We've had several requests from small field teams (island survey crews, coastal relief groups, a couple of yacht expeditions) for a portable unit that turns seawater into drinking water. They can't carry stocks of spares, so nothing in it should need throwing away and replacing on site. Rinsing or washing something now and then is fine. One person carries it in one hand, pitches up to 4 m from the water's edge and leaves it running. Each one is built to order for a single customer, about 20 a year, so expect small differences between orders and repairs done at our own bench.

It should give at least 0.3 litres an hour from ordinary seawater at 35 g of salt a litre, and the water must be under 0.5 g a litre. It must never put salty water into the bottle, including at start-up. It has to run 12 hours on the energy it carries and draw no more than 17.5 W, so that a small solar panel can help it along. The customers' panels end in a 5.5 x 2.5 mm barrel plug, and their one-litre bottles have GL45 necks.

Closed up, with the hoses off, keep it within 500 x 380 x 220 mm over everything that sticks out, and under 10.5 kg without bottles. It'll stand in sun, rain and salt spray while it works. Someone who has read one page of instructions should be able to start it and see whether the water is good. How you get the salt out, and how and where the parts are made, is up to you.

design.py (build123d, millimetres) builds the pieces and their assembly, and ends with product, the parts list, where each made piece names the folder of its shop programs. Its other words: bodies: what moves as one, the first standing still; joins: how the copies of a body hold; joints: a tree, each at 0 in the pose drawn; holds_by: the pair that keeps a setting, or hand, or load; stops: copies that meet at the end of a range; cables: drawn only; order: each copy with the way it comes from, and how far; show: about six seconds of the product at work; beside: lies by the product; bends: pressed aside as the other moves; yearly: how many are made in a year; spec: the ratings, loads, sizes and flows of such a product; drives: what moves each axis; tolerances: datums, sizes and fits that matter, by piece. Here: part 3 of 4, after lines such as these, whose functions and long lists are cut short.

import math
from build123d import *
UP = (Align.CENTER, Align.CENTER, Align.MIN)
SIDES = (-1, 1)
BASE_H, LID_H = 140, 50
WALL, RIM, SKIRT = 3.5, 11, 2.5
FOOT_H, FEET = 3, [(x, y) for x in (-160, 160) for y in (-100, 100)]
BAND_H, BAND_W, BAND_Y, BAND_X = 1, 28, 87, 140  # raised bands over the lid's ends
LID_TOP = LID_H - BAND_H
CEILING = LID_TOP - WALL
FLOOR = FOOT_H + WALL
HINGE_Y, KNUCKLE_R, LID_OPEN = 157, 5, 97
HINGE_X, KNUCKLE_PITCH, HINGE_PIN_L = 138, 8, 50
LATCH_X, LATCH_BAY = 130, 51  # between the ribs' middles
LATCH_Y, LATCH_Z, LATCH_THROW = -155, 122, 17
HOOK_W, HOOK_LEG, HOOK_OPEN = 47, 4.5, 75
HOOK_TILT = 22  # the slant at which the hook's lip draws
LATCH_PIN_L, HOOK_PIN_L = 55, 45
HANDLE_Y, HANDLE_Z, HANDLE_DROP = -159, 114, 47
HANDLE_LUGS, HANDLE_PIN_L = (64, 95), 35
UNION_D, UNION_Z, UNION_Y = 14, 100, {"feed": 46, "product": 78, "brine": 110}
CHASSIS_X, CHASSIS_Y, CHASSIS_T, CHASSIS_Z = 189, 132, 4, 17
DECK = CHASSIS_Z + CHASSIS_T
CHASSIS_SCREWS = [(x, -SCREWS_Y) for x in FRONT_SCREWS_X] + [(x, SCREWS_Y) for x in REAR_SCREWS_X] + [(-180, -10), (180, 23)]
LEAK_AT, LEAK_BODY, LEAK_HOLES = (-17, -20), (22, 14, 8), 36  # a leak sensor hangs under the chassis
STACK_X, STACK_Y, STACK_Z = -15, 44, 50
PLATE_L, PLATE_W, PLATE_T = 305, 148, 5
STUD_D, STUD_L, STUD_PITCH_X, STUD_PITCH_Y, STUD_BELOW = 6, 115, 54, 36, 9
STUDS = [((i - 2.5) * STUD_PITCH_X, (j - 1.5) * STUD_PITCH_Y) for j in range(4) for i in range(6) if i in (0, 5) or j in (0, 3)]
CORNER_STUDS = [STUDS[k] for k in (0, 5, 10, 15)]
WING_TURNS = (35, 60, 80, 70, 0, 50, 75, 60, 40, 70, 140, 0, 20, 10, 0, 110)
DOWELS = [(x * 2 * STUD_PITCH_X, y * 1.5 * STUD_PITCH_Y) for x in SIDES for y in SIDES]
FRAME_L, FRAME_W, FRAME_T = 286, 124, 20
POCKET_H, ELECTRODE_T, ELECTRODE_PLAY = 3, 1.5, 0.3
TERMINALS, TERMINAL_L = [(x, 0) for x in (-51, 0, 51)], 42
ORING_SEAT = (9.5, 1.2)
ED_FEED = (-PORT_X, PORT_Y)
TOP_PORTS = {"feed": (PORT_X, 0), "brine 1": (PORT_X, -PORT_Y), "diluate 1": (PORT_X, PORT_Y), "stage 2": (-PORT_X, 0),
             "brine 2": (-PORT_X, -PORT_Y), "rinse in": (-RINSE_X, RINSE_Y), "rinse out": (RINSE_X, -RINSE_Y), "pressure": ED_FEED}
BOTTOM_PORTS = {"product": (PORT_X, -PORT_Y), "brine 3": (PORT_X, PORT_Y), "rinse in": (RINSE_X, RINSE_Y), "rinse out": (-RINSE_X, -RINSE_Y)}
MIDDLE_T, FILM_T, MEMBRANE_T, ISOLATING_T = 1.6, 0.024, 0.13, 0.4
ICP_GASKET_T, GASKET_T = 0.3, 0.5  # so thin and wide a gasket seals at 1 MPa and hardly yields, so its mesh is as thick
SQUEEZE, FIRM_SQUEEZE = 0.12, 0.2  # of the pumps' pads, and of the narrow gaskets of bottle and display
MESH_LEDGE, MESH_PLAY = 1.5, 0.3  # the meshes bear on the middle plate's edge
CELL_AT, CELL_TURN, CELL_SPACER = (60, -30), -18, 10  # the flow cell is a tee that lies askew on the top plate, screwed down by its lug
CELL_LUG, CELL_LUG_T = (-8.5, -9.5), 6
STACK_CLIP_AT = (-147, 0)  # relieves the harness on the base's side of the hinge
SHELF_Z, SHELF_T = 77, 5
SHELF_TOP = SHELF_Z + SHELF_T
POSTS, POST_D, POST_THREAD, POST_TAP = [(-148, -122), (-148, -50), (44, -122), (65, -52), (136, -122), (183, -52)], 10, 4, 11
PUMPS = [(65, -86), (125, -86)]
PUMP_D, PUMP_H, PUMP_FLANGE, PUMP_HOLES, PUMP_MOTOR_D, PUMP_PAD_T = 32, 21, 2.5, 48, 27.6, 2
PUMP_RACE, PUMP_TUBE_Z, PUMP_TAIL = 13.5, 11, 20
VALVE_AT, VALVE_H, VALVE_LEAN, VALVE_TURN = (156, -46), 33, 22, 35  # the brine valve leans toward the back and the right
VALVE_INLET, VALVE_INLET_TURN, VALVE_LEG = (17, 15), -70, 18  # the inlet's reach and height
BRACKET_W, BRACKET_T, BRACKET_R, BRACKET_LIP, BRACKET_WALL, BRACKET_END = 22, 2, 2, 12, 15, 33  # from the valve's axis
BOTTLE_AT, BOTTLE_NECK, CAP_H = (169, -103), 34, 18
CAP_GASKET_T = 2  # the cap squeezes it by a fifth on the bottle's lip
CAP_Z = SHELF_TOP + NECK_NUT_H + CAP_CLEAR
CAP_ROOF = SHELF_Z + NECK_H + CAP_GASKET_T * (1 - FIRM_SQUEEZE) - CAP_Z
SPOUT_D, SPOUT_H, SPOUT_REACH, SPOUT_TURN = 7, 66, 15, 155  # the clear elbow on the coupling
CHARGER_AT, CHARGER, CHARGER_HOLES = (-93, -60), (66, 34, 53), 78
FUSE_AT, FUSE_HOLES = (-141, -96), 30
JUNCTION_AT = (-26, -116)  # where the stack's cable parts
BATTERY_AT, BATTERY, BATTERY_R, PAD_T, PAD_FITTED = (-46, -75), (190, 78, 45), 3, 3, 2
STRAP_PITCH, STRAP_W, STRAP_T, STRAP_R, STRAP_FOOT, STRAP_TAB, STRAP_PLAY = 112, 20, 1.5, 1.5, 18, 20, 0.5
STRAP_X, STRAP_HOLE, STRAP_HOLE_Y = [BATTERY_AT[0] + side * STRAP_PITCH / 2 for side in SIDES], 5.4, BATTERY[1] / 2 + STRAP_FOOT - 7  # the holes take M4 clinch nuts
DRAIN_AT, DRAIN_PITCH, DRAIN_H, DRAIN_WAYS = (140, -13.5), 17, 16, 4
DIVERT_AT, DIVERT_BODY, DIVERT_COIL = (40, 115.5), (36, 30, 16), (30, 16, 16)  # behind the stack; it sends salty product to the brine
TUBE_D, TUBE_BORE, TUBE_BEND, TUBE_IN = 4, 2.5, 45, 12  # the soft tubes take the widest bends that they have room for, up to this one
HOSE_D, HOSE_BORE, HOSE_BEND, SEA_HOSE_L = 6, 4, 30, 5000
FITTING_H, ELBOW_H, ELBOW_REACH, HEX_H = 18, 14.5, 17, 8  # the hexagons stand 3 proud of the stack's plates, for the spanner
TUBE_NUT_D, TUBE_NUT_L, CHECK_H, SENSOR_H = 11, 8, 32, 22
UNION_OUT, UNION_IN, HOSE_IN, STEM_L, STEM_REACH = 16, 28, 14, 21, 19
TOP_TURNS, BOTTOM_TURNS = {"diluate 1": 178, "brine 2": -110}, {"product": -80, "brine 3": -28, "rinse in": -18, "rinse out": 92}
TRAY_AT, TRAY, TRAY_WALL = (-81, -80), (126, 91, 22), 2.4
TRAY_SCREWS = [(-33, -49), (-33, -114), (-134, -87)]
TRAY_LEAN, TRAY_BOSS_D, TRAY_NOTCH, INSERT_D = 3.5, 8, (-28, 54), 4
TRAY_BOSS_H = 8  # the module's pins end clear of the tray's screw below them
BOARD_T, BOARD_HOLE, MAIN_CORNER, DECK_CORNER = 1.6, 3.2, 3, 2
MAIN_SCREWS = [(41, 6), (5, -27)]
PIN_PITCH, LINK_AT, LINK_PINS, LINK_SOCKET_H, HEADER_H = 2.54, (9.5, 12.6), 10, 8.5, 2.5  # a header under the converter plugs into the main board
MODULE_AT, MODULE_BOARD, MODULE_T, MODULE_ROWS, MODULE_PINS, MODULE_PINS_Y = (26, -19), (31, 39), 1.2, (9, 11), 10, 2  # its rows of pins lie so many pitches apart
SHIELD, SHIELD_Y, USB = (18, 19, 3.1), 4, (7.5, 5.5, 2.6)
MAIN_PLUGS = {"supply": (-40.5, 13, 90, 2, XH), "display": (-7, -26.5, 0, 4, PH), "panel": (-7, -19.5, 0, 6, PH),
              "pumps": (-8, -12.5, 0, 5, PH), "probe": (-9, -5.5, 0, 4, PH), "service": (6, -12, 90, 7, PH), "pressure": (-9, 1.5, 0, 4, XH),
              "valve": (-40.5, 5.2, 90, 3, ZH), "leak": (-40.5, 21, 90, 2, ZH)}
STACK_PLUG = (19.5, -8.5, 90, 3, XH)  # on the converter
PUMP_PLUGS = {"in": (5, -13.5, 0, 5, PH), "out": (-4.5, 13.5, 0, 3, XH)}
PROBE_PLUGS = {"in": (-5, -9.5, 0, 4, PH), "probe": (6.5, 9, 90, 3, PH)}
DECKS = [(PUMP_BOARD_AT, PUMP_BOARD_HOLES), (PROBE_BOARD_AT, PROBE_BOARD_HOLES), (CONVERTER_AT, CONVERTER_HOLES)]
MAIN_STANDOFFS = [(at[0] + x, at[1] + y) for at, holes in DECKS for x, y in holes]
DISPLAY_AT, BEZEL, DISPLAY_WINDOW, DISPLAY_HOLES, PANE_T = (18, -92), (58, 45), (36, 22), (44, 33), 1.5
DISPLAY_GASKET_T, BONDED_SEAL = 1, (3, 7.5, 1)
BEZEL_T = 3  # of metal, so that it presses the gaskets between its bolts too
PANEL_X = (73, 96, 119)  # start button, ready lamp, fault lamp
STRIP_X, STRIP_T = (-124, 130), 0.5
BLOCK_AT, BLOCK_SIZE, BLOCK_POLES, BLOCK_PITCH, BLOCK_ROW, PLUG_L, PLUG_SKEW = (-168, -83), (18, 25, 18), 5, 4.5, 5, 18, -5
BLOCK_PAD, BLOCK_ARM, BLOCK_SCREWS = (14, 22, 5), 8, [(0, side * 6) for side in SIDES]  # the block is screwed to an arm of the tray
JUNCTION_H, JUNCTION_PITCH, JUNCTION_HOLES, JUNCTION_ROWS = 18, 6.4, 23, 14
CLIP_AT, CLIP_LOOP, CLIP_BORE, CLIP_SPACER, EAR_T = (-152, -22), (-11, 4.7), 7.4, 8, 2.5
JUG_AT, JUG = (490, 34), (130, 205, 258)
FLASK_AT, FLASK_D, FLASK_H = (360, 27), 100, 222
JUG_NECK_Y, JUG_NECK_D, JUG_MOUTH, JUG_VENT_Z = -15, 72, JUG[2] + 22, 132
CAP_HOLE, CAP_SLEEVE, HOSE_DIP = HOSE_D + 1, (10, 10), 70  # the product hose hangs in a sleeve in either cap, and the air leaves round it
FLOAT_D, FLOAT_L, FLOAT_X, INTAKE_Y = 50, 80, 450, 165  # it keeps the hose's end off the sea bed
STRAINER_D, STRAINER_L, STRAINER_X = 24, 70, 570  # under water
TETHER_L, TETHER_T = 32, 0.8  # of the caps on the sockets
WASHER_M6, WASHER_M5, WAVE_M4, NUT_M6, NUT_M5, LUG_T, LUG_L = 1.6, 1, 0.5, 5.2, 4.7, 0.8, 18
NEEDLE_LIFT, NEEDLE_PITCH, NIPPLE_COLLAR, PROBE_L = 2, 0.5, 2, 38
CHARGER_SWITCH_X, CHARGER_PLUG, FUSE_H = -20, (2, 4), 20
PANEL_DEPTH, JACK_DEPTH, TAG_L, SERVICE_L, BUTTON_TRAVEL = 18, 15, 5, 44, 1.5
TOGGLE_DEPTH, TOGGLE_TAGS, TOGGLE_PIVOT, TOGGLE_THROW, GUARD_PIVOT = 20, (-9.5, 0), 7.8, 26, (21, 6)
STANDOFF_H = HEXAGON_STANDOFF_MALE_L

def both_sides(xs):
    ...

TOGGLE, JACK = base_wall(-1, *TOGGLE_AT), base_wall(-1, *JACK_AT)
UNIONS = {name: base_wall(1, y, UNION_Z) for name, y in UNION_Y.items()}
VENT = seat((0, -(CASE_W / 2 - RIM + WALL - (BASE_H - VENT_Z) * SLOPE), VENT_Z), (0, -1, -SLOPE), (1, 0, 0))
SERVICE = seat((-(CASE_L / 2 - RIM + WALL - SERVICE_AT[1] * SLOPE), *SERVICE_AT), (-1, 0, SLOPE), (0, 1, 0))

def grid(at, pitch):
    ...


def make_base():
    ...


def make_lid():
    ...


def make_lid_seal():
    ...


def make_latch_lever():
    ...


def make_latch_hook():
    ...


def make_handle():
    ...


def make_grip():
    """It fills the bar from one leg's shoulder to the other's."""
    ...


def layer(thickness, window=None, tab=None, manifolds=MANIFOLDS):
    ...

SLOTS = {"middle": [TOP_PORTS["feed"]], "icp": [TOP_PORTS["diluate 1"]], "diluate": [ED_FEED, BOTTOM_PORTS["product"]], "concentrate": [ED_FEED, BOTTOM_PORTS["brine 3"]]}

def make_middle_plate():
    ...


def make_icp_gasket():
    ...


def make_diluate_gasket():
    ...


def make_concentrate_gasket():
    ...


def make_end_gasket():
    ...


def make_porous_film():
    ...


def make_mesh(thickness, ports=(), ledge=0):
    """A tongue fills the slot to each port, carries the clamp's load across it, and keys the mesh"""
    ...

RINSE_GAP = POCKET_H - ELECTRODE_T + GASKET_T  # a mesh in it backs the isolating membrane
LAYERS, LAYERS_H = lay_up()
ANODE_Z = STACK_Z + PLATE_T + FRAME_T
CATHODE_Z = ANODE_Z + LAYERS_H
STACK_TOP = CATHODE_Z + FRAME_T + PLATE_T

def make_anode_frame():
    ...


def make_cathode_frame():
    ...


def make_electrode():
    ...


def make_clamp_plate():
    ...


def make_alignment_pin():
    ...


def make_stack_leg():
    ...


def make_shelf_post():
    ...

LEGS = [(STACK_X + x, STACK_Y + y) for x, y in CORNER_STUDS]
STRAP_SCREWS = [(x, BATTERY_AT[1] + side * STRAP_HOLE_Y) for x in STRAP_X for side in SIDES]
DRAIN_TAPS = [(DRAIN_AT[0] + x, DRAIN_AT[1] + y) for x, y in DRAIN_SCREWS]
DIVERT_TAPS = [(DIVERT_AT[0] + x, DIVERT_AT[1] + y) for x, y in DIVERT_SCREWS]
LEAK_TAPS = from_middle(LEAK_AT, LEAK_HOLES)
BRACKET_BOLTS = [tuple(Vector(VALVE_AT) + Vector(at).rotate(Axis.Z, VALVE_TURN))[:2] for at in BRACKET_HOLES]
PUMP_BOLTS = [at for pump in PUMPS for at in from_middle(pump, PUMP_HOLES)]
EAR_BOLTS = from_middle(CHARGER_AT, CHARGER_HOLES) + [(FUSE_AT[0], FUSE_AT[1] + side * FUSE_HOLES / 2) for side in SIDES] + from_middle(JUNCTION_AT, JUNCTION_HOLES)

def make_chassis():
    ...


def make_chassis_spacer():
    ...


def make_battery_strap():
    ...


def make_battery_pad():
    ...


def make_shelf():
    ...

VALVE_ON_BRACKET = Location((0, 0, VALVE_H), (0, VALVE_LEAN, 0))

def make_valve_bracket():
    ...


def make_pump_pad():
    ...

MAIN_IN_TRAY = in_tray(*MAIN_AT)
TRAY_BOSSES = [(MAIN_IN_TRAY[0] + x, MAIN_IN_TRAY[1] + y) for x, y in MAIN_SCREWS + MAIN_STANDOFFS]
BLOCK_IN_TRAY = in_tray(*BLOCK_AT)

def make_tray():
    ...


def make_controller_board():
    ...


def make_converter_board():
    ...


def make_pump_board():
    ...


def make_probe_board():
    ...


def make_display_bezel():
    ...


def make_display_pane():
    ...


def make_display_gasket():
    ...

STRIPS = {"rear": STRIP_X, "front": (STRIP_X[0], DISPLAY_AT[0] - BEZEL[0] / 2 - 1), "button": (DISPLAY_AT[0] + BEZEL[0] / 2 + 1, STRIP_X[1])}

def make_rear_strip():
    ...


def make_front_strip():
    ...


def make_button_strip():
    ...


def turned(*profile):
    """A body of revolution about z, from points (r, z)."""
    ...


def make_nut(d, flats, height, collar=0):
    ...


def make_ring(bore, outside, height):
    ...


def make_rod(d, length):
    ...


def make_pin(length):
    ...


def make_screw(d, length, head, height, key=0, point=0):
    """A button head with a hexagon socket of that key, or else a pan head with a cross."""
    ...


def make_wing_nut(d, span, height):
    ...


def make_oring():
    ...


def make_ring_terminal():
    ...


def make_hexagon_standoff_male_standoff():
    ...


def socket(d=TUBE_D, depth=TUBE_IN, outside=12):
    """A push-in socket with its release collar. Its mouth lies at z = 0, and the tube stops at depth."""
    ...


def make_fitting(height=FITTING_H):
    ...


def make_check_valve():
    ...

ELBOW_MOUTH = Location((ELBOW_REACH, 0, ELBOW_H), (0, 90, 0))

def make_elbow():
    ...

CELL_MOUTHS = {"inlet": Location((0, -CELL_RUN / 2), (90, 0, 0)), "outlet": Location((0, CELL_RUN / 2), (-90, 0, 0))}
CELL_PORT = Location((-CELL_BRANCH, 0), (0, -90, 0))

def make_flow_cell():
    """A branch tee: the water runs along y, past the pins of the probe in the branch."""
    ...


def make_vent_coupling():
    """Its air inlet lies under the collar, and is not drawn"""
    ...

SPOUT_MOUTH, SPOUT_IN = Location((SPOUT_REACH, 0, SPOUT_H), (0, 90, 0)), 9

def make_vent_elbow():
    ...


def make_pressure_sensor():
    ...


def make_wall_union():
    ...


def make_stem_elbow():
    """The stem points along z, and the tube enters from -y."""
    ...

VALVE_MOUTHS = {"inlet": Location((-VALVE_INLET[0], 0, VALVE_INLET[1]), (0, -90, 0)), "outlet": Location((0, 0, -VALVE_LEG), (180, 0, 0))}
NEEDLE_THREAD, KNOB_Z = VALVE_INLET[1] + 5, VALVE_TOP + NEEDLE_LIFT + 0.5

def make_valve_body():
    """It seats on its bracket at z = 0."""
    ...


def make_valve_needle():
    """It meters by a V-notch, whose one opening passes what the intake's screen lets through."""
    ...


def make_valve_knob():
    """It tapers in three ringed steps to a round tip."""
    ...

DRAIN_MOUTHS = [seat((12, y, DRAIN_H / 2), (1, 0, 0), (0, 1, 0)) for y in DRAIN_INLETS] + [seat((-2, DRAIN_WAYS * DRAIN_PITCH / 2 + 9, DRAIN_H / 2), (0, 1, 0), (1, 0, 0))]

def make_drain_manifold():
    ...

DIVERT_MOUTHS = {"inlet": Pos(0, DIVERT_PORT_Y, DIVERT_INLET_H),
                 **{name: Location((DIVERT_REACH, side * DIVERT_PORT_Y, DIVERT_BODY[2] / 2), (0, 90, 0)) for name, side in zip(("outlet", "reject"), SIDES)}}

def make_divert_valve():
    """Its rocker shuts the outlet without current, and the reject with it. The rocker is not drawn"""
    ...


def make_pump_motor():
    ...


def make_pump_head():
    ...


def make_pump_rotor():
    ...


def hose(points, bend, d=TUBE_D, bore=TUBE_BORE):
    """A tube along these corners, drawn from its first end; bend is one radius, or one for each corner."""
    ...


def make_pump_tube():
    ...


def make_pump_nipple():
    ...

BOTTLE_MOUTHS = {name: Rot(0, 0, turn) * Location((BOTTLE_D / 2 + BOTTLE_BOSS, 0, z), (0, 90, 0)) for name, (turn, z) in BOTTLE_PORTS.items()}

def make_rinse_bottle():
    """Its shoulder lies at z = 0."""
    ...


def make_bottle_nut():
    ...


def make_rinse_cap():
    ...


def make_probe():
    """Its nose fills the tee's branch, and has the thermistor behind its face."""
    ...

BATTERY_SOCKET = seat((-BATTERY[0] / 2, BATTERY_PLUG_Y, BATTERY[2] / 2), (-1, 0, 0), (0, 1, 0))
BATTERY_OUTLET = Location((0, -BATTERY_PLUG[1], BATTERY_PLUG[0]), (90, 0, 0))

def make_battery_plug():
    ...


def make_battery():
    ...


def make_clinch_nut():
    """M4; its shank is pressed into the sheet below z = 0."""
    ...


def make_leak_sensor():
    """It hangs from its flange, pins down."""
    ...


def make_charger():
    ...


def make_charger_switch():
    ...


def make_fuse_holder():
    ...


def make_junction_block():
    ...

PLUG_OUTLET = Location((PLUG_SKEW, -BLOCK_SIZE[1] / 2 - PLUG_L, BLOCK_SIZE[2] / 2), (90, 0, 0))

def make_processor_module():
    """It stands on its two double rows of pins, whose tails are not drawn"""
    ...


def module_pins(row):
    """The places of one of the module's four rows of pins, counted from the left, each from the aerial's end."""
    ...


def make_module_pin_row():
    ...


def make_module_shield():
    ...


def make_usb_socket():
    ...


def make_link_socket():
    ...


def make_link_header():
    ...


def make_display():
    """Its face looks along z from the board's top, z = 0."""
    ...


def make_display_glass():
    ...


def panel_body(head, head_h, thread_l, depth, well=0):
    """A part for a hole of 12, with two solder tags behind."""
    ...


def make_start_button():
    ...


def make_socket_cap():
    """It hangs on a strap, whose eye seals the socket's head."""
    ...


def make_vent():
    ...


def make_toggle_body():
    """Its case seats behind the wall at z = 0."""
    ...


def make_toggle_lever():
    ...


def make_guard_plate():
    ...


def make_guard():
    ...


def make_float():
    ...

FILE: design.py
def make_strainer():
    """Its socket's mouth lies at z = 0. The screen behind the cage's windows is not drawn"""
    r, shoulder = STRAINER_D / 2, -HOSE_IN - 1
    with BuildPart() as strainer:
        add(socket(HOSE_D, HOSE_IN, UNION_D))
        add(turned((HOSE_BORE / 2, shoulder), (r - 2, shoulder), (r, shoulder - 2), (r, -STRAINER_L), (0, -STRAINER_L), (0, 2 - STRAINER_L), (r - 2, 2 - STRAINER_L), (r - 2, shoulder - 3), (HOSE_BORE / 2, shoulder - 3)))
        with Locations((0, 0, 5 - STRAINER_L)):
            with PolarLocations(r - 1, 8, 22.5):
                Box(4, 5, STRAINER_L + shoulder - 11, align=UP, mode=Mode.SUBTRACT)
    return strainer.part


# Where things lie

FLIP = Rot(180, 0, 0)
LID = Location((0, HINGE_Y, BASE_H), (-LID_OPEN, 0, 0)) * Pos(0, -HINGE_Y, 0)
LATCHES = both_sides([LATCH_X])
HANDLE = Location((0, HANDLE_Y, HANDLE_Z), (90, 0, 0))
STACK = Pos(STACK_X, STACK_Y)
FRAMES = [STACK * Pos(0, 0, ANODE_Z), STACK * Pos(0, 0, CATHODE_Z) * FLIP]
OUTSIDE = Pos(0, 0, -FRAME_T) * FLIP  # from a frame's inner face to its outer one
POSTS_OUT = [frame * Pos(x, y) * OUTSIDE for frame in FRAMES for x, y in TERMINALS]
LUG_TURNS = (60, 90, 120, -42, -78, -138)
LUGS = [place * Pos(0, 0, WASHER_M5 + NUT_M5) * Rot(0, 0, turn) for place, turn in zip(POSTS_OUT, LUG_TURNS)]
TOP = {name: STACK * Location((x, y, CATHODE_Z + FRAME_T), TOP_TURNS.get(name, 0)) for name, (x, y) in TOP_PORTS.items()}
SENSOR = TOP["pressure"]
BOTTOM = {name: STACK * Pos(x, y, ANODE_Z - FRAME_T) * Rot(0, 0, BOTTOM_TURNS[name]) * FLIP for name, (x, y) in BOTTOM_PORTS.items()}
CELL_POST = STACK * Pos(*CELL_AT, STACK_TOP)
CELL = CELL_POST * Rot(0, 0, CELL_TURN) * Pos(-CELL_LUG[0], -CELL_LUG[1], CELL_SPACER + CELL_LUG_T / 2)
PROBE = CELL * CELL_PORT
STACK_CLIP = STACK * Pos(*STACK_CLIP_AT, STACK_TOP)
PUMP_SEATS = [Pos(*at, SHELF_TOP + PUMP_PAD_T * (1 - SQUEEZE)) for at in PUMPS]
NIPPLES = [pump * Location((side * (PUMP_RACE - TUBE_D / 2), PUMP_TAIL, PUMP_TUBE_Z), (-90, 0, 0)) for pump in PUMP_SEATS for side in SIDES]
BRACKET = Location((*VALVE_AT, SHELF_TOP), VALVE_TURN)
VALVE = BRACKET * VALVE_ON_BRACKET * Rot(0, 0, VALVE_INLET_TURN)
RINSE_BOTTLE = Pos(*BOTTLE_AT, SHELF_Z)
BOTTLE = {name: RINSE_BOTTLE * mouth for name, mouth in BOTTLE_MOUTHS.items()}
COUPLING = Location((*BOTTLE_AT, CAP_Z + CAP_H), SPOUT_TURN)
PACK = Pos(*BATTERY_AT, DECK + PAD_FITTED)
DRAIN = Pos(*DRAIN_AT, DECK)
DIVERT = Pos(*DIVERT_AT, DECK)
LEAK = Pos(*LEAK_AT, CHASSIS_Z) * FLIP
STEMS = {name: place * Pos(0, 0, -UNION_IN - STEM_L) for name, place in UNIONS.items()}
TOGGLE_SEAT, JACK_SEAT = TOGGLE * Pos(0, 0, -WALL), JACK * Pos(0, 0, TETHER_T)
FLOAT = Location((FLOAT_X, INTAKE_Y, FLOAT_D / 2), (0, 90, 0))
STRAINER = Location((STRAINER_X, INTAKE_Y, STRAINER_D / 2), (0, -90, 0))
CHARGER_SEAT, FUSE_SEAT = Pos(*CHARGER_AT, SHELF_TOP), Pos(*FUSE_AT, SHELF_TOP)
JUNCTION = Location((*JUNCTION_AT, SHELF_TOP), 90)
TRAY_SEAT = LID * Pos(*TRAY_AT, CEILING) * FLIP
MAIN = TRAY_SEAT * Pos(*MAIN_IN_TRAY, TRAY_WALL + TRAY_BOSS_H)
PUMP_DECK, PROBE_DECK, CONVERTER = [MAIN * Pos(*at, BOARD_T + STANDOFF_H) for at, _ in DECKS]
MODULE = MAIN * Pos(*MODULE_AT, BOARD_T)
MODULE_TOP = MODULE * Pos(0, 0, HEADER_H + MODULE_T)
DISPLAY = LID * Pos(*DISPLAY_AT)
DISPLAY_GAP = DISPLAY_GASKET_T * (1 - FIRM_SQUEEZE)
PANE_Z = LID_TOP + DISPLAY_GAP
BEZEL_Z = PANE_Z + PANE_T + DISPLAY_GAP
PANEL = [LID * Pos(x, -BAND_Y, LID_TOP + STRIP_T) for x in PANEL_X]
BLOCK = TRAY_SEAT * Pos(*BLOCK_IN_TRAY, BLOCK_PAD[2])
CLIP = LID * Pos(*CLIP_AT, CEILING - CLIP_SPACER) * FLIP


def point(place, x=0, y=0, z=0):
    return [round(v, 3) for v in (place * Pos(x, y, z)).position]


def way(place, x=0, y=0, z=1):
    return [round(v, 5) for v in (place * Pos(x, y, z)).position - place.position]


def along_x(x, y, z, length, outward=1):
    """A pin's place: its knurl lies toward the case's end, or with outward = -1 toward the middle."""
    side = math.copysign(1, x * outward)
    return Location((x - side * length / 2, y, z), (0, side * 90, 0))


def layers_of(name):
    return [STACK * Location((0, 0, ANODE_Z + z), turn) for piece, z, turn in LAYERS if piece == name]


# Tubes. An end is (the copy that holds it, its mouth with z pointing out, how deep the tube goes in).

FITTINGS = {
    "Port fitting": [TOP[name] for name in ("feed", "brine 1", "stage 2", "rinse in", "rinse out")],
    "Port elbow": [TOP["diluate 1"], BOTTOM["rinse in"], BOTTOM["rinse out"], BOTTLE["suction"] * Rot(0, 0, 90), BOTTLE["return"] * Rot(0, 0, 90)],
    "Brine restrictor": [TOP["brine 2"]],
    "Restrictor elbow": [BOTTOM["product"], BOTTOM["brine 3"]],
    "Check valve": [BOTTLE["brine"]],
}
FITTING_MOUTHS = {"Port fitting": Pos(0, 0, FITTING_H), "Check valve": Pos(0, 0, CHECK_H)}


def at_port(port):
    """The fitting that is screwed into this port."""
    piece, k, place = next((piece, k, place) for piece, places in FITTINGS.items() for k, place in enumerate(places, 1) if (place.position - port.position).length < 0.01)
    return f"{piece}-{k}", place * FITTING_MOUTHS.get(piece, ELBOW_MOUTH), TUBE_IN


def at_nipple(k):
    return f"Pump nipple-{k + 1}", NIPPLES[k] * Pos(0, 0, 8), 8 - NIPPLE_COLLAR


def at_stem(name):
    return f"Stem elbow-{list(STEMS).index(name) + 1}", STEMS[name] * Rot(90, 0, 0) * Pos(0, 0, STEM_REACH), TUBE_IN


def at_valve(name):
    return "Needle valve-1", VALVE * VALVE_MOUTHS[name], TUBE_IN


def at_cell(name):
    return "Flow cell-1", CELL * CELL_MOUTHS[name], TUBE_IN


def at_drain(k):
    return "Drain manifold-1", DRAIN * DRAIN_MOUTHS[k], TUBE_IN


def at_divert(name):
    return "Divert valve-1", DIVERT * DIVERT_MOUTHS[name], TUBE_IN


def widest_bends(points):
    """A radius for each corner, such that the bends at both ends of a leg share it."""
    legs = [Vector(b) - Vector(a) for a, b in zip(points, points[1:])]
    takes = [0, *[math.tan(math.radians(a.get_angle(b)) / 2) for a, b in zip(legs, legs[1:])], 0]
    room = [(leg.length - 0.5) / (a + b) for leg, a, b in zip(legs, takes, takes[1:])]
    return [min(a, b, TUBE_BEND) for a, b in zip(room, room[1:])]

def route(start, lead_out, corners, lead_in, end):
    """The copies at a tube's ends, its corners and its bends. The first and the last corner lie straight out of the mouths, at the distances given."""
    (first, a, depth_a), (last, b, depth_b) = start, end
    between = [point(a, z=lead_out), *corners, point(b, z=lead_in)]
    return (first, last), [point(a, z=-depth_a), *between, point(b, z=-depth_b)], widest_bends([point(a), *between, point(b)])


DRAIN_Z = DECK + DRAIN_H / 2
TUBES = {
    "Suction tube": route(at_stem("feed"), 15, [(147, -24, 67), (56, -24, 67)], 24, at_nipple(0)),
    "Feed tube": route(at_nipple(1), 14, [(100, -40, 127), (105, -13, 139), (102, 18, 147)], 15, at_port(TOP["feed"])),
    "Interstage tube": route(at_port(TOP["diluate 1"]), 30, [(36, 115, 130), (-64, 115, 130), (-74, 68, 131), (-92, 38, 149)], 11, at_port(TOP["stage 2"])),
    "First brine tube": route(at_port(TOP["brine 1"]), 13, [(128, 3, 148)], 13, at_valve("inlet")),
    "Second brine tube": route(at_port(TOP["brine 2"]), 13, [(-134, -41, 138), (-133, -35, 82), (-127, -26, 58), (174, -28, 65)], 22, at_drain(1)),
    "Third brine tube": route(at_port(BOTTOM["brine 3"]), 45, [(171, 23, 40)], 21, at_drain(2)),
    "Drain tube": route(at_valve("outlet"), 11, [(148, -52, 74), (170, -44, 53)], 17, at_drain(0)),
    "Brine tube": route(at_drain(4), 14, [(106, 44, DRAIN_Z)], 29, at_port(BOTTLE["brine"])),
    "Product tube": route(at_port(BOTTOM["product"]), 36, [(90, -38, 59), (70, -38, 89), (53, -36, 125)], 23, at_cell("inlet")),
    "Delivery tube": route(at_cell("outlet"), 13, [(81, 87, 148), (90, 128, 138), (84, 123, 91)], 20, at_divert("inlet")),
    "Outlet tube": route(at_divert("outlet"), 77, [], 34, at_stem("product")),
    "Reject tube": route(at_divert("reject"), 14, [(104, 114, DRAIN_Z), (166, 114, DRAIN_Z)], 14, at_drain(3)),
    "Rinse suction tube": route(at_port(BOTTLE["suction"]), 20, [(113.5, -37, 52)], 21, at_nipple(2)),
    "Rinse supply tube": route(at_nipple(3), 21, [(141, -37, 45), (141, 36, 45)], 30, at_port(BOTTOM["rinse in"])),
    "Rinse link tube": route(at_port(BOTTOM["rinse out"]), 79, [(-109, 134, 73), (-115, 127, 137), (-111, 84, 148)], 14, at_port(TOP["rinse in"])),
    "Rinse return tube": route(at_port(TOP["rinse out"]), 13, [(79, -4, 148), (81, -42, 133), (87, -33, 72)], 42, at_port(BOTTLE["return"])),
    "Vent tube": route(("Vent elbow-1", COUPLING * SPOUT_MOUTH, SPOUT_IN), 19, [(152, -74, 129), (167, -69, 95), (189, -58, 90), (191, 21, 88), (190, 26, 49)], 32, at_stem("brine")),
}
CHLORINE_TUBES = [name for name in TUBES if name.startswith(("Rinse", "Vent"))]
STACK_TUBES = ["Interstage tube", "Product tube", "Rinse link tube", "Third brine tube", "Rinse supply tube"]
WALL_TUBES = ["Suction tube", "Outlet tube", "Vent tube"]
JUG_NECK = (JUG_AT[0], JUG_AT[1] + JUG_NECK_Y)
HOSE_Z = HOSE_D / 2 + 0.2
HOSE_CORNERS = {  # the feed and brine hoses reach the sea, and are drawn short of their 5 m
    "feed": [(300, 30, HOSE_Z), (300, INTAKE_Y, HOSE_Z), (345, INTAKE_Y, HOSE_Z), *[point(FLOAT, z=side * 55) for side in SIDES], point(STRAINER, z=25), point(STRAINER, z=-HOSE_IN)],
    "product": [(288, 62, HOSE_Z), (288, 135, HOSE_Z), (345, 100, FLASK_H + 45), (*FLASK_AT, FLASK_H + 45), (*FLASK_AT, FLASK_H - HOSE_DIP)],
    "brine": [(276, 94, HOSE_Z), (276, 190, HOSE_Z), (450, 260, HOSE_Z), (640, 280, HOSE_Z)],
}
HOSES = {name: [point(place, z=UNION_OUT - HOSE_IN), point(place, z=UNION_OUT + 26), *HOSE_CORNERS[name]] for name, place in UNIONS.items()}


def tube_in_place(name):
    _, points, bends = TUBES[name]
    return Pos(*points[0]) * hose(points, bends)


def hose_in_place(name):
    return Pos(*HOSES[name][0]) * hose(HOSES[name], HOSE_BEND, HOSE_D, HOSE_BORE)


def copies(piece, places):
    return [place * piece for place in places]


def spots(places, z, base=Location(), turn=Location()):
    return [base * Pos(x, y, z) * turn for x, y in places]


SHELF_BOLTS = spots(PUMP_BOLTS, SHELF_TOP + PUMP_PAD_T * (1 - SQUEEZE) + PUMP_FLANGE) + spots(EAR_BOLTS, SHELF_TOP + EAR_T) + spots(BRACKET_BOLTS, SHELF_TOP + BRACKET_T)
DISPLAY_BOLTS = grid((0, 0), DISPLAY_HOLES)
SEALS = spots(TRAY_SCREWS, LID_TOP, LID) + spots(DISPLAY_BOLTS, BEZEL_Z + BEZEL_T, DISPLAY) + spots([CLIP_AT], LID_TOP, LID)
SEALED = [place * Pos(0, 0, BONDED_SEAL[2]) for place in SEALS]
BOARD_SCREWS = spots(MAIN_SCREWS, BOARD_T, MAIN) + [MAIN * Pos(x, y, 2 * BOARD_T + STANDOFF_H) for x, y in MAIN_STANDOFFS]
LOCK_NUTS = (spots(PUMP_BOLTS + EAR_BOLTS + BRACKET_BOLTS, SHELF_Z, turn=FLIP) + spots(DISPLAY_BOLTS, CEILING - BOARD_T, DISPLAY, FLIP)
             + spots(TRAY_SCREWS, CEILING - TRAY_WALL, LID, FLIP) + [CLIP * Pos(0, 0, EAR_T)])
INNER_STUDS = [at for at in STUDS if at not in CORNER_STUDS]
BEHIND = Pos(0, 0, -WALL) * FLIP  # a nut behind a wall


# Wiring. A station is (body, point); a wire is a list of stations.

def on_base(*points):
    return [("base", Vector(p)) for p in points]


def on_lid(*points):
    return [("lid", Vector(point(LID, *p))) for p in points]


def leaving(body, place, x, y, z, *leads):
    """A wire's end on a terminal, and stations straight above it."""
    return [(body, Vector(point(place, x, y, z + lead))) for lead in (0, *leads)]


def headings(stations):
    """At each station, the tangent of the circle through it and its neighbours."""
    legs = [b[1] - a[1] for a, b in zip(stations, stations[1:])]
    return [(a / a.dot(a) + b / b.dot(b)).normalized() for a, b in zip([legs[0], *legs], [*legs, legs[-1]])]


def loom(spine, count, radius, turn=0):
    """Wires side by side round one path."""
    wires, side = [[] for _ in range(count)], Vector(1, 0, 0.01)
    for (body, at), heading in zip(spine, headings(spine)):
        side = (side - heading * side.dot(heading)).normalized()
        for k, wire in enumerate(wires):
            wire.append((body, at + side.rotate(Axis((0, 0, 0), heading), turn + 360 * k / count) * radius))
    return wires


def round_loom(spine, station):
    """The place of a tie or wrap, at a station or part of the way to the next."""
    k, share = int(station), station % 1
    span = Spline(spine[k][1], spine[k + 1][1], tangents=headings(spine)[k:k + 2])
    return Location(Plane(origin=span @ share, z_dir=span % share, x_dir=(span % share).cross(Vector(way(LID)))))


def cable(d, colour, stations):
    return {"d": d, "finish": f"{colour} plastic",
            "through": [[body, [round(v, 2) for v in at], [round(v, 3) for v in heading]] for (body, at), heading in zip(stations, headings(stations))]}


def plug_pin(board, plug, k=None, lead=7):
    """From a pin of a socket on a board, or from its middle."""
    x, y, turn, pins, pitch = plug
    return leaving("lid", board * Location((x, y), turn), 0 if k is None else (k - (pins - 1) / 2) * pitch, 0, BOARD_T, lead)


def from_block(pole):
    return leaving("lid", BLOCK, BLOCK_ROW, (pole - (BLOCK_POLES - 1) / 2) * BLOCK_PITCH, BLOCK_SIZE[2] - 3, 4)


def from_junction(pole, row):
    return leaving("base", JUNCTION, row * JUNCTION_ROWS / 2, (pole - 0.5) * JUNCTION_PITCH, JUNCTION_H - 1, 2)


def into_lug(k):
    return on_base(*[point(LUGS[k], LUG_L + lead, 0, 2) for lead in (6, 0)])


def into_pump(k, side, way_in=-1):
    return on_base(*[point(PUMP_SEATS[k], side * 8, way_in * lead, -39) for lead in (8, 1.2)])


RED, DARK, ORANGE, YELLOW, PALE, BLUE = "#d8262c", "#1b1c1e", "#f08a24", "#e8c52e", "#e9eaf0", "#2a3c8f"
BATTERY_PLUS, BATTERY_MINUS = [leaving("base", PACK * BATTERY_SOCKET * BATTERY_OUTLET, side * 1.5, 0, 0, 5) for side in SIDES]
FUSE_IN, FUSE_OUT = on_base((FUSE_AT[0] - 9, -102, 94), (FUSE_AT[0] - 6, -102, 94)), leaving("base", FUSE_SEAT, 0, 5, FUSE_H, 3)
SWITCH_IN, SWITCH_OUT = [point(TOGGLE_SEAT, x, 0, -TOGGLE_DEPTH - 6) for x in TOGGLE_TAGS]
CHARGER_SIDE = CHARGER_AT[0] - CHARGER[0] / 2
CHARGER_PLUS, CHARGER_MINUS = [on_base((CHARGER_SIDE - 4, y, 120), (CHARGER_SIDE, y, 120)) for y in (-66, -54)]
CLIP_X, CLIP_Z = CLIP_AT[0] + CLIP_LOOP[0], CEILING - CLIP_SPACER - CLIP_LOOP[1]
HARNESS_SPINE = (leaving("lid", BLOCK * PLUG_OUTLET, 0, 0, 0, 4)
                 + on_lid((-167, -39, CLIP_Z), *[(CLIP_X, CLIP_AT[1] + y, CLIP_Z) for y in (-7, 7)], (-160, 22, 29), (-166, 76, 27), (-165, 114, 8))
                 + on_base((-171, 122, 158), (-173, 88, 140), *[point(STACK_CLIP, CLIP_LOOP[0], y, CLIP_LOOP[1]) for y in (7, -7)], (-171, -20, 131), (-166, -48, 126)))
*HARNESS, LEAK_LEAD, VALVE_LEAD = loom(HARNESS_SPINE, BLOCK_POLES + 2, 2.5)
UNDER_SHELF = loom(on_base((-162, -72, 106), (-170, -90, 80), (-171, -116, 52), (-152, -131, 41), (-125, -131.5, 40), (-40, -131, 40), (20, -131.5, 40), (44, -131, 40)), 3, 1, 90)
COIL = [(-93, -96, -4), (-64, -89, -2), (-52, -70, 0), (-53, -47, 1), (-66, -36, 1), (-93, -35.5, 1), (-120, -36, 1), (-134, -48, 1), (-137, -72, 0), (-124, -90, -2)]
COIL_TURNS, COIL_PITCH = 4, 3.8
STACK_SPINE = (on_lid((-29, -68, 8), (-29, -50, 14), (-37, -28, 23), (-48, 0, 24), (-54, 38, 28), (-56, 88, 20), (-55, 120, 2))
               + on_base((-50, 95, 172), (-31, 36, 168), (-9, -6, 166), (4, -36, 156), (6, -56, 139), (-3, -84, 122), (-17, -112, 117)))
STACK_LEAD = loom(STACK_SPINE, 2, 0.9)
SENSOR_LEAD = [(body, at - Vector(3, 0, 0)) for body, at in STACK_SPINE[3:7]]  # it crosses the hinge beside the stack's lead
ANODE_LEAD = loom(on_base((-28, -101, 108), (-25, -82, 104), (-22, -52, 96), (-20, -34.5, 78), (-19, -33, 66), (-18, -33, 48), (-17, -23, 38), (-15, -4, 42)), 3, 0.95, 180)
CATHODE_LEAD = loom(on_base((-22.5, -101, 110), (-22, -74, 110), (-22, -47, 124), (-19, -24, 135)), 3, 0.95, 180)
DISPLAY_SPINE = on_lid((-79, -36, 25), (-67, -10, 30), (-43, 3, 32), (-11, -4, 34), (20, -27, 34), (39, -56, 31), (44, -76, 27))
PANEL_SPINE = on_lid((-86, -44, 17), (-90, -24, 26), (-74, 2, 34), (-35, 17, 37), (18, 24, 42), (56, 16, 42), (81, -10, 37), (88, -41, 29), (92, -60, 27))
TIES = [round_loom(DISPLAY_SPINE, k) for k in (1.7, 4.3)] + [round_loom(PANEL_SPINE, k) for k in (3.75, 5.3, 6.3, 7.3)]

CABLES = [
    cable(2, RED, BATTERY_PLUS + on_base((-162.5, -102.5, 82), (-158, -102.5, 91)) + FUSE_IN),
    cable(2, RED, FUSE_OUT + on_base((-147, -92, 114), (-158, -86, 114), (-165, -80.5, 110), SWITCH_IN)),
    cable(2, RED, HARNESS[4] + on_base((-170, -64, 119), SWITCH_OUT)),
    cable(2, DARK, HARNESS[3] + on_base((-159, -70, 110), (-162, -93, 89)) + BATTERY_MINUS[::-1]),
    cable(2, RED, FUSE_OUT + on_base((-140, -84, 116), (-138, -72, 120)) + CHARGER_PLUS),
    cable(2, DARK, BATTERY_MINUS + on_base((-161, -89, 85), (-158, -68, 97), (-145, -56, 117)) + CHARGER_MINUS),
    cable(3.6, "#34363a", on_base(*[point(JACK_SEAT, z=-JACK_DEPTH - lead) for lead in (TAG_L - 1, TAG_L + 5)], (-154, -116, 101), (-132, -114, 90), (-112, -102, 85),
                                  *[(x, y, 89 + tilt + COIL_PITCH * k / len(COIL)) for k, (x, y, tilt) in enumerate((COIL * COIL_TURNS)[:3 - len(COIL)])],
                                  (-45, -54, 119), (-40, -39, 140), (-48, -27, 155), (-69, -28, 163), (-86, -45, 159))
          + leaving("base", CHARGER_SEAT, *CHARGER_PLUG, CHARGER[2] + 5, 4)[::-1]),
    cable(1.5, DARK, HARNESS[2] + UNDER_SHELF[0] + on_base((56, -118, 42)) + into_pump(0, -1)),
    cable(1.5, DARK, into_pump(0, -1, 1)[::-1] + on_base((68, -69, 43), (106, -69, 43)) + into_pump(1, -1, 1)),
    cable(1.5, RED, HARNESS[1] + UNDER_SHELF[1] + on_base((68, -119, 42)) + into_pump(0, 1)),
    cable(1.5, RED, HARNESS[0] + UNDER_SHELF[2] + on_base((105, -127, 41), (129, -110, 43)) + into_pump(1, 1)),
    *[cable(1.6, colour, from_block(pole) + on_lid((-154, y - 5, 15), (-140, y, 15), (-122, y - 6, 17)) + plug_pin(MAIN, MAIN_PLUGS["supply"], k)[::-1])
      for k, pole, y, colour in ((0, 3, -80, DARK), (1, 4, -82.5, RED))],
    *[cable(1.5, colour, from_block(k) + on_lid((-155, -73.5 - 3.5 * k, 14), (-140, -73 - 2 * k, 12), (-119 + 2 * k, -69 - 2 * k, 5.5)) + plug_pin(PUMP_DECK, PUMP_PLUGS["out"], k)[::-1])
      for k, colour in enumerate((ORANGE, ORANGE, YELLOW))],
    cable(2.6, "#b8393c", plug_pin(MAIN, MAIN_PLUGS["pumps"], lead=17) + on_lid((-89, -54, 3)) + plug_pin(PUMP_DECK, PUMP_PLUGS["in"], lead=4)[::-1]),
    cable(2.2, BLUE, plug_pin(MAIN, MAIN_PLUGS["probe"], lead=17) + on_lid((-89, -76, 3)) + plug_pin(PROBE_DECK, PROBE_PLUGS["in"], lead=4)[::-1]),
    *[cable(1.8, DARK, plug_pin(CONVERTER, STACK_PLUG, 2 * k) + wire + on_base((JUNCTION_AT[0] + 2.5 - 5 * k, -122, 111)) + from_junction(k, -1)[::-1]) for k, wire in enumerate(STACK_LEAD)],
    *[cable(1.6, RED, from_junction(1, 1) + wire + on_base((STACK_X + 0.35 * TERMINALS[k][0], 10, 46)) + into_lug(k)) for k, wire in enumerate(ANODE_LEAD)],
    *[cable(1.6, DARK, from_junction(0, 1) + wire + on_base((STACK_X + 0.22 * TERMINALS[k][0], 4, 132)) + into_lug(3 + k)) for k, wire in enumerate(CATHODE_LEAD)],
    cable(3.5, PALE, leaving("base", PROBE, 0, 0, PROBE_L, 4) + on_base((-10, 52, 145), (-9, 70, 158), (2, 90, 171), (22, 108, 177))
          + on_lid((50, 120, 2), (57, 92, 18), (58, 60, 22), (54, 3, 26), (46, -54, 23), (37, -94, 20), (22, -109, 17), (-5, -113, 15), (-41, -110, 12), (-70, -110, 9), (-84, -106, 7))
          + plug_pin(PROBE_DECK, PROBE_PLUGS["probe"], lead=6)[::-1]),
    cable(2.2, DARK, plug_pin(MAIN, MAIN_PLUGS["pressure"], lead=14) + on_lid((-72, -66, 8), (-58, -34, 20)) + SENSOR_LEAD
          + on_base((-74, 108, 170), (-108, 84, 159)) + leaving("base", SENSOR, 0, 0, SENSOR_H, 4)[::-1]),
    *[cable(1.1, colour, plug_pin(MAIN, MAIN_PLUGS["display"], k, 6) + wire + leaving("lid", DISPLAY * FLIP, 20, 2 * k - 3, BOARD_T + 6 - CEILING, 4)[::-1])
      for k, (colour, wire) in enumerate(zip((BLUE, ORANGE, YELLOW, PALE), loom(DISPLAY_SPINE, 4, 1.05)))],
    *[cable(1.1, colour, plug_pin(MAIN, MAIN_PLUGS["panel"], k, 8) + wire + [("lid", Vector(point(PANEL[k // 2], 5 * (k % 2) - 2.5, lead, 1 - PANEL_DEPTH - TAG_L))) for lead in (7, 1)])
      for k, (colour, wire) in enumerate(zip((RED, YELLOW, RED, ORANGE, RED, PALE), loom(PANEL_SPINE, 6, 1.15)))],
    cable(2.2, DARK, leaving("lid", LID * SERVICE * FLIP, 0, 0, SERVICE_L, 1) + on_lid((-148.5, -103, 27), (-150, -82, 36), (-148, -46, 42), (-134, -28, 42), (-104, -22, 41), (-74, -26, 34), (-66, -42, 17), (-66, -56, 14))
          + plug_pin(MAIN, MAIN_PLUGS["service"])[::-1]),
    # The leads of the divert valve and the leak sensor cross the hinge in the harness
    cable(2.2, RED, plug_pin(MAIN, MAIN_PLUGS["valve"]) + on_lid((-121, -79, 17), (-140, -62, 18), (-156, -51, 26)) + VALVE_LEAD[2:12]
          + on_base((-176, 20, 117), (-175, 30, 70), (-174, 62, 33), (-171, 98, 24), (-148, 112, 23), (-110, 113, 23), (-50, 113, 25))
          + on_base(*[point(DIVERT, -DIVERT_BODY[0] / 2 - DIVERT_COIL[0] - lead, -2, DIVERT_COIL[2] / 2) for lead in (10, 0)])),
    cable(2.2, DARK, plug_pin(MAIN, MAIN_PLUGS["leak"]) + on_lid((-122, -94, 18), (-143, -66, 20), (-159, -52, 28)) + LEAK_LEAD[2:12]
          + on_base((-180, 17, 122), (-188, 8, 80), (-193, 8, 40), (-193, 12, 17), (-182, 18, 9.5), (-155, 20, 9), (-60, 10, 9))
          + on_base(*[point(LEAK, x, -LEAK_BODY[1] / 2 - lead, 5) for x, lead in ((-5, 10), (0, 2), (0, 0))])),
]


if __name__ == "__main__":
    assembly = Compound(children=[
        Location() * make_base(),  # Base-1
        LID * make_lid(),  # Lid-1
        LID * make_lid_seal(),  # Lid seal-1
        *copies(make_pin(HINGE_PIN_L), [along_x(x, HINGE_Y, BASE_H, HINGE_PIN_L) for x in both_sides([HINGE_X])]),  # Hinge pin
        *copies(make_latch_lever(), [Pos(x, LATCH_Y, LATCH_Z) for x in LATCHES]),  # Latch lever
        *copies(make_latch_hook(), [Location((x, LATCH_Y, LATCH_Z - LATCH_THROW), (HOOK_OPEN - HOOK_TILT, 0, 0)) for x in LATCHES]),  # Latch hook
        *copies(make_pin(LATCH_PIN_L), [along_x(x, LATCH_Y, LATCH_Z, LATCH_PIN_L) for x in LATCHES]),  # Latch pin
        *copies(make_pin(HOOK_PIN_L), [along_x(x, LATCH_Y, LATCH_Z - LATCH_THROW, HOOK_PIN_L) for x in LATCHES]),  # Hook pin
        HANDLE * make_handle(),  # Handle-1
        HANDLE * Pos(0, -HANDLE_DROP) * make_grip(),  # Handle grip-1
        *copies(make_pin(HANDLE_PIN_L), [along_x(x, HANDLE_Y, HANDLE_Z, HANDLE_PIN_L, -1) for x in both_sides([sum(HANDLE_LUGS) / 2])]),  # Handle pin
        VENT * make_vent(),  # Case vent-1
        VENT * BEHIND * make_nut(12, 15, 3),  # Case vent nut-1
        LID * Pos(sum(STRIPS["rear"]) / 2, BAND_Y, LID_TOP) * make_rear_strip(),  # Rear strip-1
        LID * Pos(sum(STRIPS["front"]) / 2, -BAND_Y, LID_TOP) * make_front_strip(),  # Front strip-1
        LID * Pos(sum(STRIPS["button"]) / 2, -BAND_Y, LID_TOP) * make_button_strip(),  # Button strip-1

        *copies(make_clamp_plate(), [STACK * Pos(0, 0, z) for z in (STACK_Z, STACK_TOP - PLATE_T)]),  # Clamp plate
        FRAMES[0] * make_anode_frame(),  # Anode frame-1
        FRAMES[1] * make_cathode_frame(),  # Cathode frame-1
        *copies(make_electrode(), [frame * Pos(0, 0, -POCKET_H) for frame in FRAMES]),  # Electrode
        *copies(make_rod(5, TERMINAL_L), [frame * Pos(x, y, ELECTRODE_T - POCKET_H) for frame in FRAMES for x, y in TERMINALS]),  # Electrode stud
        *copies(make_oring(), [frame * Pos(x, y, -POCKET_H - ORING_SEAT[1] / 2) for frame in FRAMES for x, y in TERMINALS]),  # Electrode O-ring
        *copies(make_ring(5.3, 10, WASHER_M5), POSTS_OUT),  # Electrode washer
        *copies(make_nut(5, 8, NUT_M5), [place * Pos(0, 0, WASHER_M5) for place in POSTS_OUT]),  # Electrode nut
        *copies(make_ring_terminal(), LUGS),  # Ring terminal
        *copies(make_wing_nut(5, 22, 10), [place * Pos(0, 0, LUG_T) * Rot(0, 0, 80) for place in LUGS]),  # Terminal wing nut
        *copies(make_end_gasket(), layers_of("End gasket")),  # End gasket
        *copies(make_mesh(RINSE_GAP), layers_of("Rinse mesh")),  # Rinse mesh
        *copies(layer(ISOLATING_T), layers_of("Isolating membrane")),  # Isolating membrane
        *copies(make_concentrate_gasket(), layers_of("Concentrate gasket")),  # Concentrate gasket
        *copies(make_diluate_gasket(), layers_of("Diluate gasket")),  # Diluate gasket
        *copies(make_mesh(GASKET_T, SLOTS["concentrate"]), layers_of("Concentrate mesh")),  # Concentrate mesh
        *copies(make_mesh(GASKET_T, SLOTS["diluate"]), layers_of("Diluate mesh")),  # Diluate mesh
        *copies(layer(MEMBRANE_T), layers_of("Anion membrane")),  # Anion membrane
        *copies(layer(MEMBRANE_T), layers_of("Cation membrane")),  # Cation membrane
        *copies(layer(MEMBRANE_T, tab="stage", manifolds=[ED_FEED]), layers_of("Stage membrane")),  # Stage membrane
        *copies(make_icp_gasket(), layers_of("ICP gasket")),  # ICP gasket
        *copies(make_mesh(ICP_GASKET_T, SLOTS["icp"]), layers_of("ICP mesh")),  # ICP mesh
        *copies(make_porous_film(), layers_of("Porous film")),  # Porous film
        *copies(make_middle_plate(), layers_of("Middle plate")),  # Middle plate
        *copies(make_mesh(MIDDLE_T, SLOTS["middle"], MESH_LEDGE), layers_of("Feed mesh")),  # Feed mesh
        *copies(make_alignment_pin(), spots(DOWELS, ANODE_Z, STACK)),  # Alignment pin
        *copies(make_rod(STUD_D, STUD_L), spots(STUDS, STACK_Z - STUD_BELOW + STUD_L, STACK)),  # Stud
        *copies(make_ring(STUD_D, STUD_D + 1.2, 2 * FRAME_T + LAYERS_H - 1), spots(STUDS, STACK_Z + PLATE_T + 0.5, STACK)),  # Stud sleeve
        *copies(make_ring(6.4, 12, WASHER_M6), spots(STUDS, STACK_TOP, STACK) + spots(INNER_STUDS, STACK_Z, STACK, FLIP)),  # Stud washer
        *copies(make_nut(STUD_D, 10, NUT_M6), spots(INNER_STUDS, STACK_Z - WASHER_M6, STACK, FLIP)),  # Stud nut
        *copies(make_wing_nut(STUD_D, 27, 13.5), [place * Rot(0, 0, turn) for place, turn in zip(spots(STUDS, STACK_TOP + WASHER_M6, STACK), WING_TURNS)]),  # Wing nut
        *copies(make_stack_leg(), spots(LEGS, DECK)),  # Stack leg
        CELL * make_flow_cell(),  # Flow cell-1
        CELL_POST * make_ring(3.2, 6, CELL_SPACER),  # Flow cell spacer-1
        CELL_POST * Pos(0, 0, CELL_SPACER + CELL_LUG_T) * make_screw(3, 20, 5.6, 2.4),  # Flow cell screw-1
        PROBE * make_probe(),  # Conductivity probe-1
        *copies(make_fitting(), FITTINGS["Port fitting"]),  # Port fitting
        *copies(make_elbow(), FITTINGS["Port elbow"]),  # Port elbow
        *copies(make_elbow(), FITTINGS["Brine restrictor"]),  # Brine restrictor
        *copies(make_elbow(), FITTINGS["Restrictor elbow"]),  # Restrictor elbow
        *copies(make_check_valve(), FITTINGS["Check valve"]),  # Check valve
        SENSOR * make_pressure_sensor(),  # Pressure sensor-1

        Pos(0, 0, CHASSIS_Z) * make_chassis(),  # Chassis-1
        *copies(make_chassis_spacer(), spots(CHASSIS_SCREWS, FLOOR)),  # Chassis spacer
        *copies(make_screw(5, 8, 9.5, 2.75, 3), spots(CHASSIS_SCREWS, FOOT_H, turn=FLIP)),  # Floor screw
        *copies(make_ring(5.3, 10, WASHER_M5), spots(CHASSIS_SCREWS, DECK)),  # Chassis washer
        *copies(make_screw(5, 10, 9.5, 2.75, 3), spots(CHASSIS_SCREWS, DECK + WASHER_M5)),  # Chassis screw
        *copies(make_screw(6, 12, 10.5, 3.3, 4), spots(LEGS, CHASSIS_Z, turn=FLIP)),  # Leg screw
        *copies(make_shelf_post(), spots(POSTS, DECK)),  # Shelf post
        *copies(make_screw(4, 12, 8, 3.1), spots(POSTS, CHASSIS_Z, turn=FLIP) + spots(POSTS, SHELF_TOP + WAVE_M4)),  # Deck screw
        *copies(make_ring(4.3, 9, WAVE_M4), spots(POSTS, SHELF_TOP)),  # Shelf washer
        Pos(*BATTERY_AT, DECK) * make_battery_pad(),  # Battery pad-1
        PACK * make_battery(),  # Battery-1
        PACK * BATTERY_SOCKET * make_battery_plug(),  # Battery plug-1
        *copies(make_battery_strap(), [Location((x, BATTERY_AT[1], DECK), turn) for x, turn in zip(STRAP_X, (0, 180))]),  # Battery strap
        *copies(make_clinch_nut(), spots(STRAP_SCREWS, DECK + STRAP_T)),  # Strap nut
        *copies(make_screw(4, 12, 8, 3.1), spots(STRAP_SCREWS, CHASSIS_Z, turn=FLIP)),  # Strap screw
        DRAIN * make_drain_manifold(),  # Drain manifold-1
        *copies(make_screw(3, 20, 5.6, 2.4), spots(DRAIN_TAPS, DECK + DRAIN_H)),  # Manifold screw
        DIVERT * make_divert_valve(),  # Divert valve-1
        *copies(make_screw(3, 20, 5.6, 2.4), spots(DIVERT_TAPS, DECK + DIVERT_BODY[2])),  # Divert valve screw
        LEAK * make_leak_sensor(),  # Leak sensor-1
        *copies(make_screw(3, 6, 5.6, 2.4), spots(LEAK_TAPS, CHASSIS_Z - EAR_T, turn=FLIP)),  # Leak sensor screw

        Pos(0, 0, SHELF_Z) * make_shelf(),  # Shelf-1
        *copies(make_pump_pad(), spots(PUMPS, SHELF_TOP)),  # Pump pad
        *copies(make_pump_motor(), PUMP_SEATS),  # Pump motor
        *copies(make_pump_head(), PUMP_SEATS),  # Pump head
        *copies(make_pump_rotor(), PUMP_SEATS),  # Pump rotor
        *copies(make_pump_tube(), [place * Pos(0, 0, PUMP_TUBE_Z) for place in PUMP_SEATS]),  # Pump tube
        *copies(make_pump_nipple(), NIPPLES),  # Pump nipple
        BRACKET * make_valve_bracket(),  # Valve bracket-1
        VALVE * make_valve_body(),  # Needle valve-1
        VALVE * make_valve_needle(),  # Valve needle-1

        VALVE * Pos(0, 0, KNOB_Z) * make_valve_knob(),  # Valve knob-1
        VALVE * Pos(0, 0, -BRACKET_T) * FLIP * make_nut(12, 15, 3),  # Valve nut-1
        RINSE_BOTTLE * make_rinse_bottle(),  # Rinse bottle-1
        Pos(*BOTTLE_AT, SHELF_TOP) * make_bottle_nut(),  # Rinse bottle nut-1
        Pos(*BOTTLE_AT, CAP_Z + CAP_ROOF - CAP_GASKET_T * (1 - FIRM_SQUEEZE / 2)) * make_ring(BOTTLE_NECK - 5, BOTTLE_NECK - 1, CAP_GASKET_T),  # Rinse cap gasket-1
        Pos(*BOTTLE_AT, CAP_Z) * make_rinse_cap(),  # Rinse cap-1
        COUPLING * make_vent_coupling(),  # Vent coupling-1
        COUPLING * make_vent_elbow(),  # Vent elbow-1
        CHARGER_SEAT * make_charger(),  # Solar charger-1
        CHARGER_SEAT * Pos(CHARGER_SWITCH_X, 0, CHARGER[2] - 3) * make_charger_switch(),  # Charger rocker-1
        FUSE_SEAT * make_fuse_holder(),  # Fuse holder-1
        JUNCTION * make_junction_block(),  # Stack terminal block-1
        *copies(make_screw(3, 14, 5.7, 1.65, 2), SHELF_BOLTS),  # Bolt
        *copies(make_nut(3, 5.5, 2.4, 1.6), LOCK_NUTS),  # Lock nut

        *copies(make_wall_union(), UNIONS.values()),  # Wall union
        *copies(make_nut(UNION_D, 17, 4), [place * BEHIND for place in UNIONS.values()]),  # Union nut
        *copies(make_stem_elbow(), STEMS.values()),  # Stem elbow
        TOGGLE_SEAT * make_toggle_body(),  # Main switch-1
        TOGGLE_SEAT * Location((0, 0, TOGGLE_PIVOT), (0, -TOGGLE_THROW / 2, 0)) * make_toggle_lever(),  # Main switch lever-1
        TOGGLE * Pos(0, 0, 1) * make_nut(12, 14, 2.5),  # Main switch nut-1
        TOGGLE * make_guard_plate(),  # Guard plate-1
        TOGGLE * make_guard(),  # Switch guard-1
        JACK_SEAT * panel_body(14, 2, 12, JACK_DEPTH, (6.3, 10)),  # Solar socket-1
        JACK * make_socket_cap(),  # Solar socket cap-1
        JACK * BEHIND * make_nut(12, 14, 4),  # Solar socket nut-1

        tube_in_place("Suction tube"),  # Suction tube-1
        tube_in_place("Feed tube"),  # Feed tube-1
        tube_in_place("Interstage tube"),  # Interstage tube-1
        tube_in_place("First brine tube"),  # First brine tube-1
        tube_in_place("Second brine tube"),  # Second brine tube-1
        tube_in_place("Drain tube"),  # Drain tube-1
        tube_in_place("Third brine tube"),  # Third brine tube-1
        tube_in_place("Brine tube"),  # Brine tube-1
        tube_in_place("Product tube"),  # Product tube-1
        tube_in_place("Delivery tube"),  # Delivery tube-1
        tube_in_place("Outlet tube"),  # Outlet tube-1
        tube_in_place("Reject tube"),  # Reject tube-1
        tube_in_place("Rinse suction tube"),  # Rinse suction tube-1
        tube_in_place("Rinse supply tube"),  # Rinse supply tube-1
        tube_in_place("Rinse link tube"),  # Rinse link tube-1
        tube_in_place("Rinse return tube"),  # Rinse return tube-1
        tube_in_place("Vent tube"),  # Vent tube-1
        hose_in_place("feed"),  # Feed hose-1
        hose_in_place("product"),  # Product hose-1
        hose_in_place("brine"),  # Brine hose-1
        FLOAT * make_float(),  # Float-1
        STRAINER * make_strainer(),  # Strainer-1

        TRAY_SEAT * make_tray(),  # Controller tray-1
        *copies(make_screw(3, 12, 5.7, 1.65, 2), SEALED[:len(TRAY_SCREWS)]),  # Tray screw
        *copies(make_ring(*BONDED_SEAL), SEALS),  # Sealing washer
        *copies(make_ring(3, INSERT_D, -4), spots(TRAY_BOSSES, TRAY_WALL + TRAY_BOSS_H, TRAY_SEAT)),  # Tray insert
        MAIN * make_controller_board(),  # Controller board-1
        *copies(make_hexagon_standoff_male_standoff(), spots(MAIN_STANDOFFS, BOARD_T, MAIN)),  # Standoff
        MODULE * make_processor_module(),  # Processor module-1
        MODULE_TOP * Pos(0, SHIELD_Y) * make_module_shield(),  # Module shield-1
        MODULE_TOP * Pos(0, (USB[1] - MODULE_BOARD[1]) / 2) * make_usb_socket(),  # Module USB socket-1
        *copies(make_module_pin_row(), [MODULE_TOP * Pos(module_pins(row)[0][0], MODULE_PINS_Y) for row in range(4)]),  # Module pin row
        CONVERTER * Pos(*LINK_AT, -STANDOFF_H) * make_link_socket(),  # Converter socket-1
        CONVERTER * Pos(*LINK_AT) * make_link_header(),  # Converter header-1
        CONVERTER * make_converter_board(),  # Converter board-1
        PUMP_DECK * make_pump_board(),  # Pump board-1
        PROBE_DECK * make_probe_board(),  # Probe board-1
        *copies(make_screw(3, 6, 5.6, 2.4), BOARD_SCREWS),  # Board screw
        DISPLAY * Pos(0, 0, CEILING) * make_display(),  # Display-1
        DISPLAY * Pos(0, 0, CEILING) * make_display_glass(),  # Display glass-1
        *copies(make_display_gasket(), [DISPLAY * Pos(0, 0, z - (DISPLAY_GAP + DISPLAY_GASKET_T) / 2) for z in (PANE_Z, BEZEL_Z)]),  # Display gasket
        DISPLAY * Pos(0, 0, PANE_Z) * make_display_pane(),  # Display pane-1
        DISPLAY * Pos(0, 0, BEZEL_Z) * make_display_bezel(),  # Display bezel-1
        *copies(make_screw(3, 20, 5.7, 1.65, 2), SEALED[len(TRAY_SCREWS):-1]),  # Display bolt
        PANEL[0] * panel_body(14, 1.5, 12, PANEL_DEPTH, (9.2, 2.5 + BUTTON_TRAVEL)),  # Start switch-1
        PANEL[0] * make_start_button(),  # Start button-1
        PANEL[0] * Pos(0, 0, -STRIP_T) * BEHIND * make_nut(12, 14, 3),  # Start switch nut-1
        *copies(panel_body(14, 2, 12, PANEL_DEPTH, (8, 2)), PANEL[1:]),  # Lamp
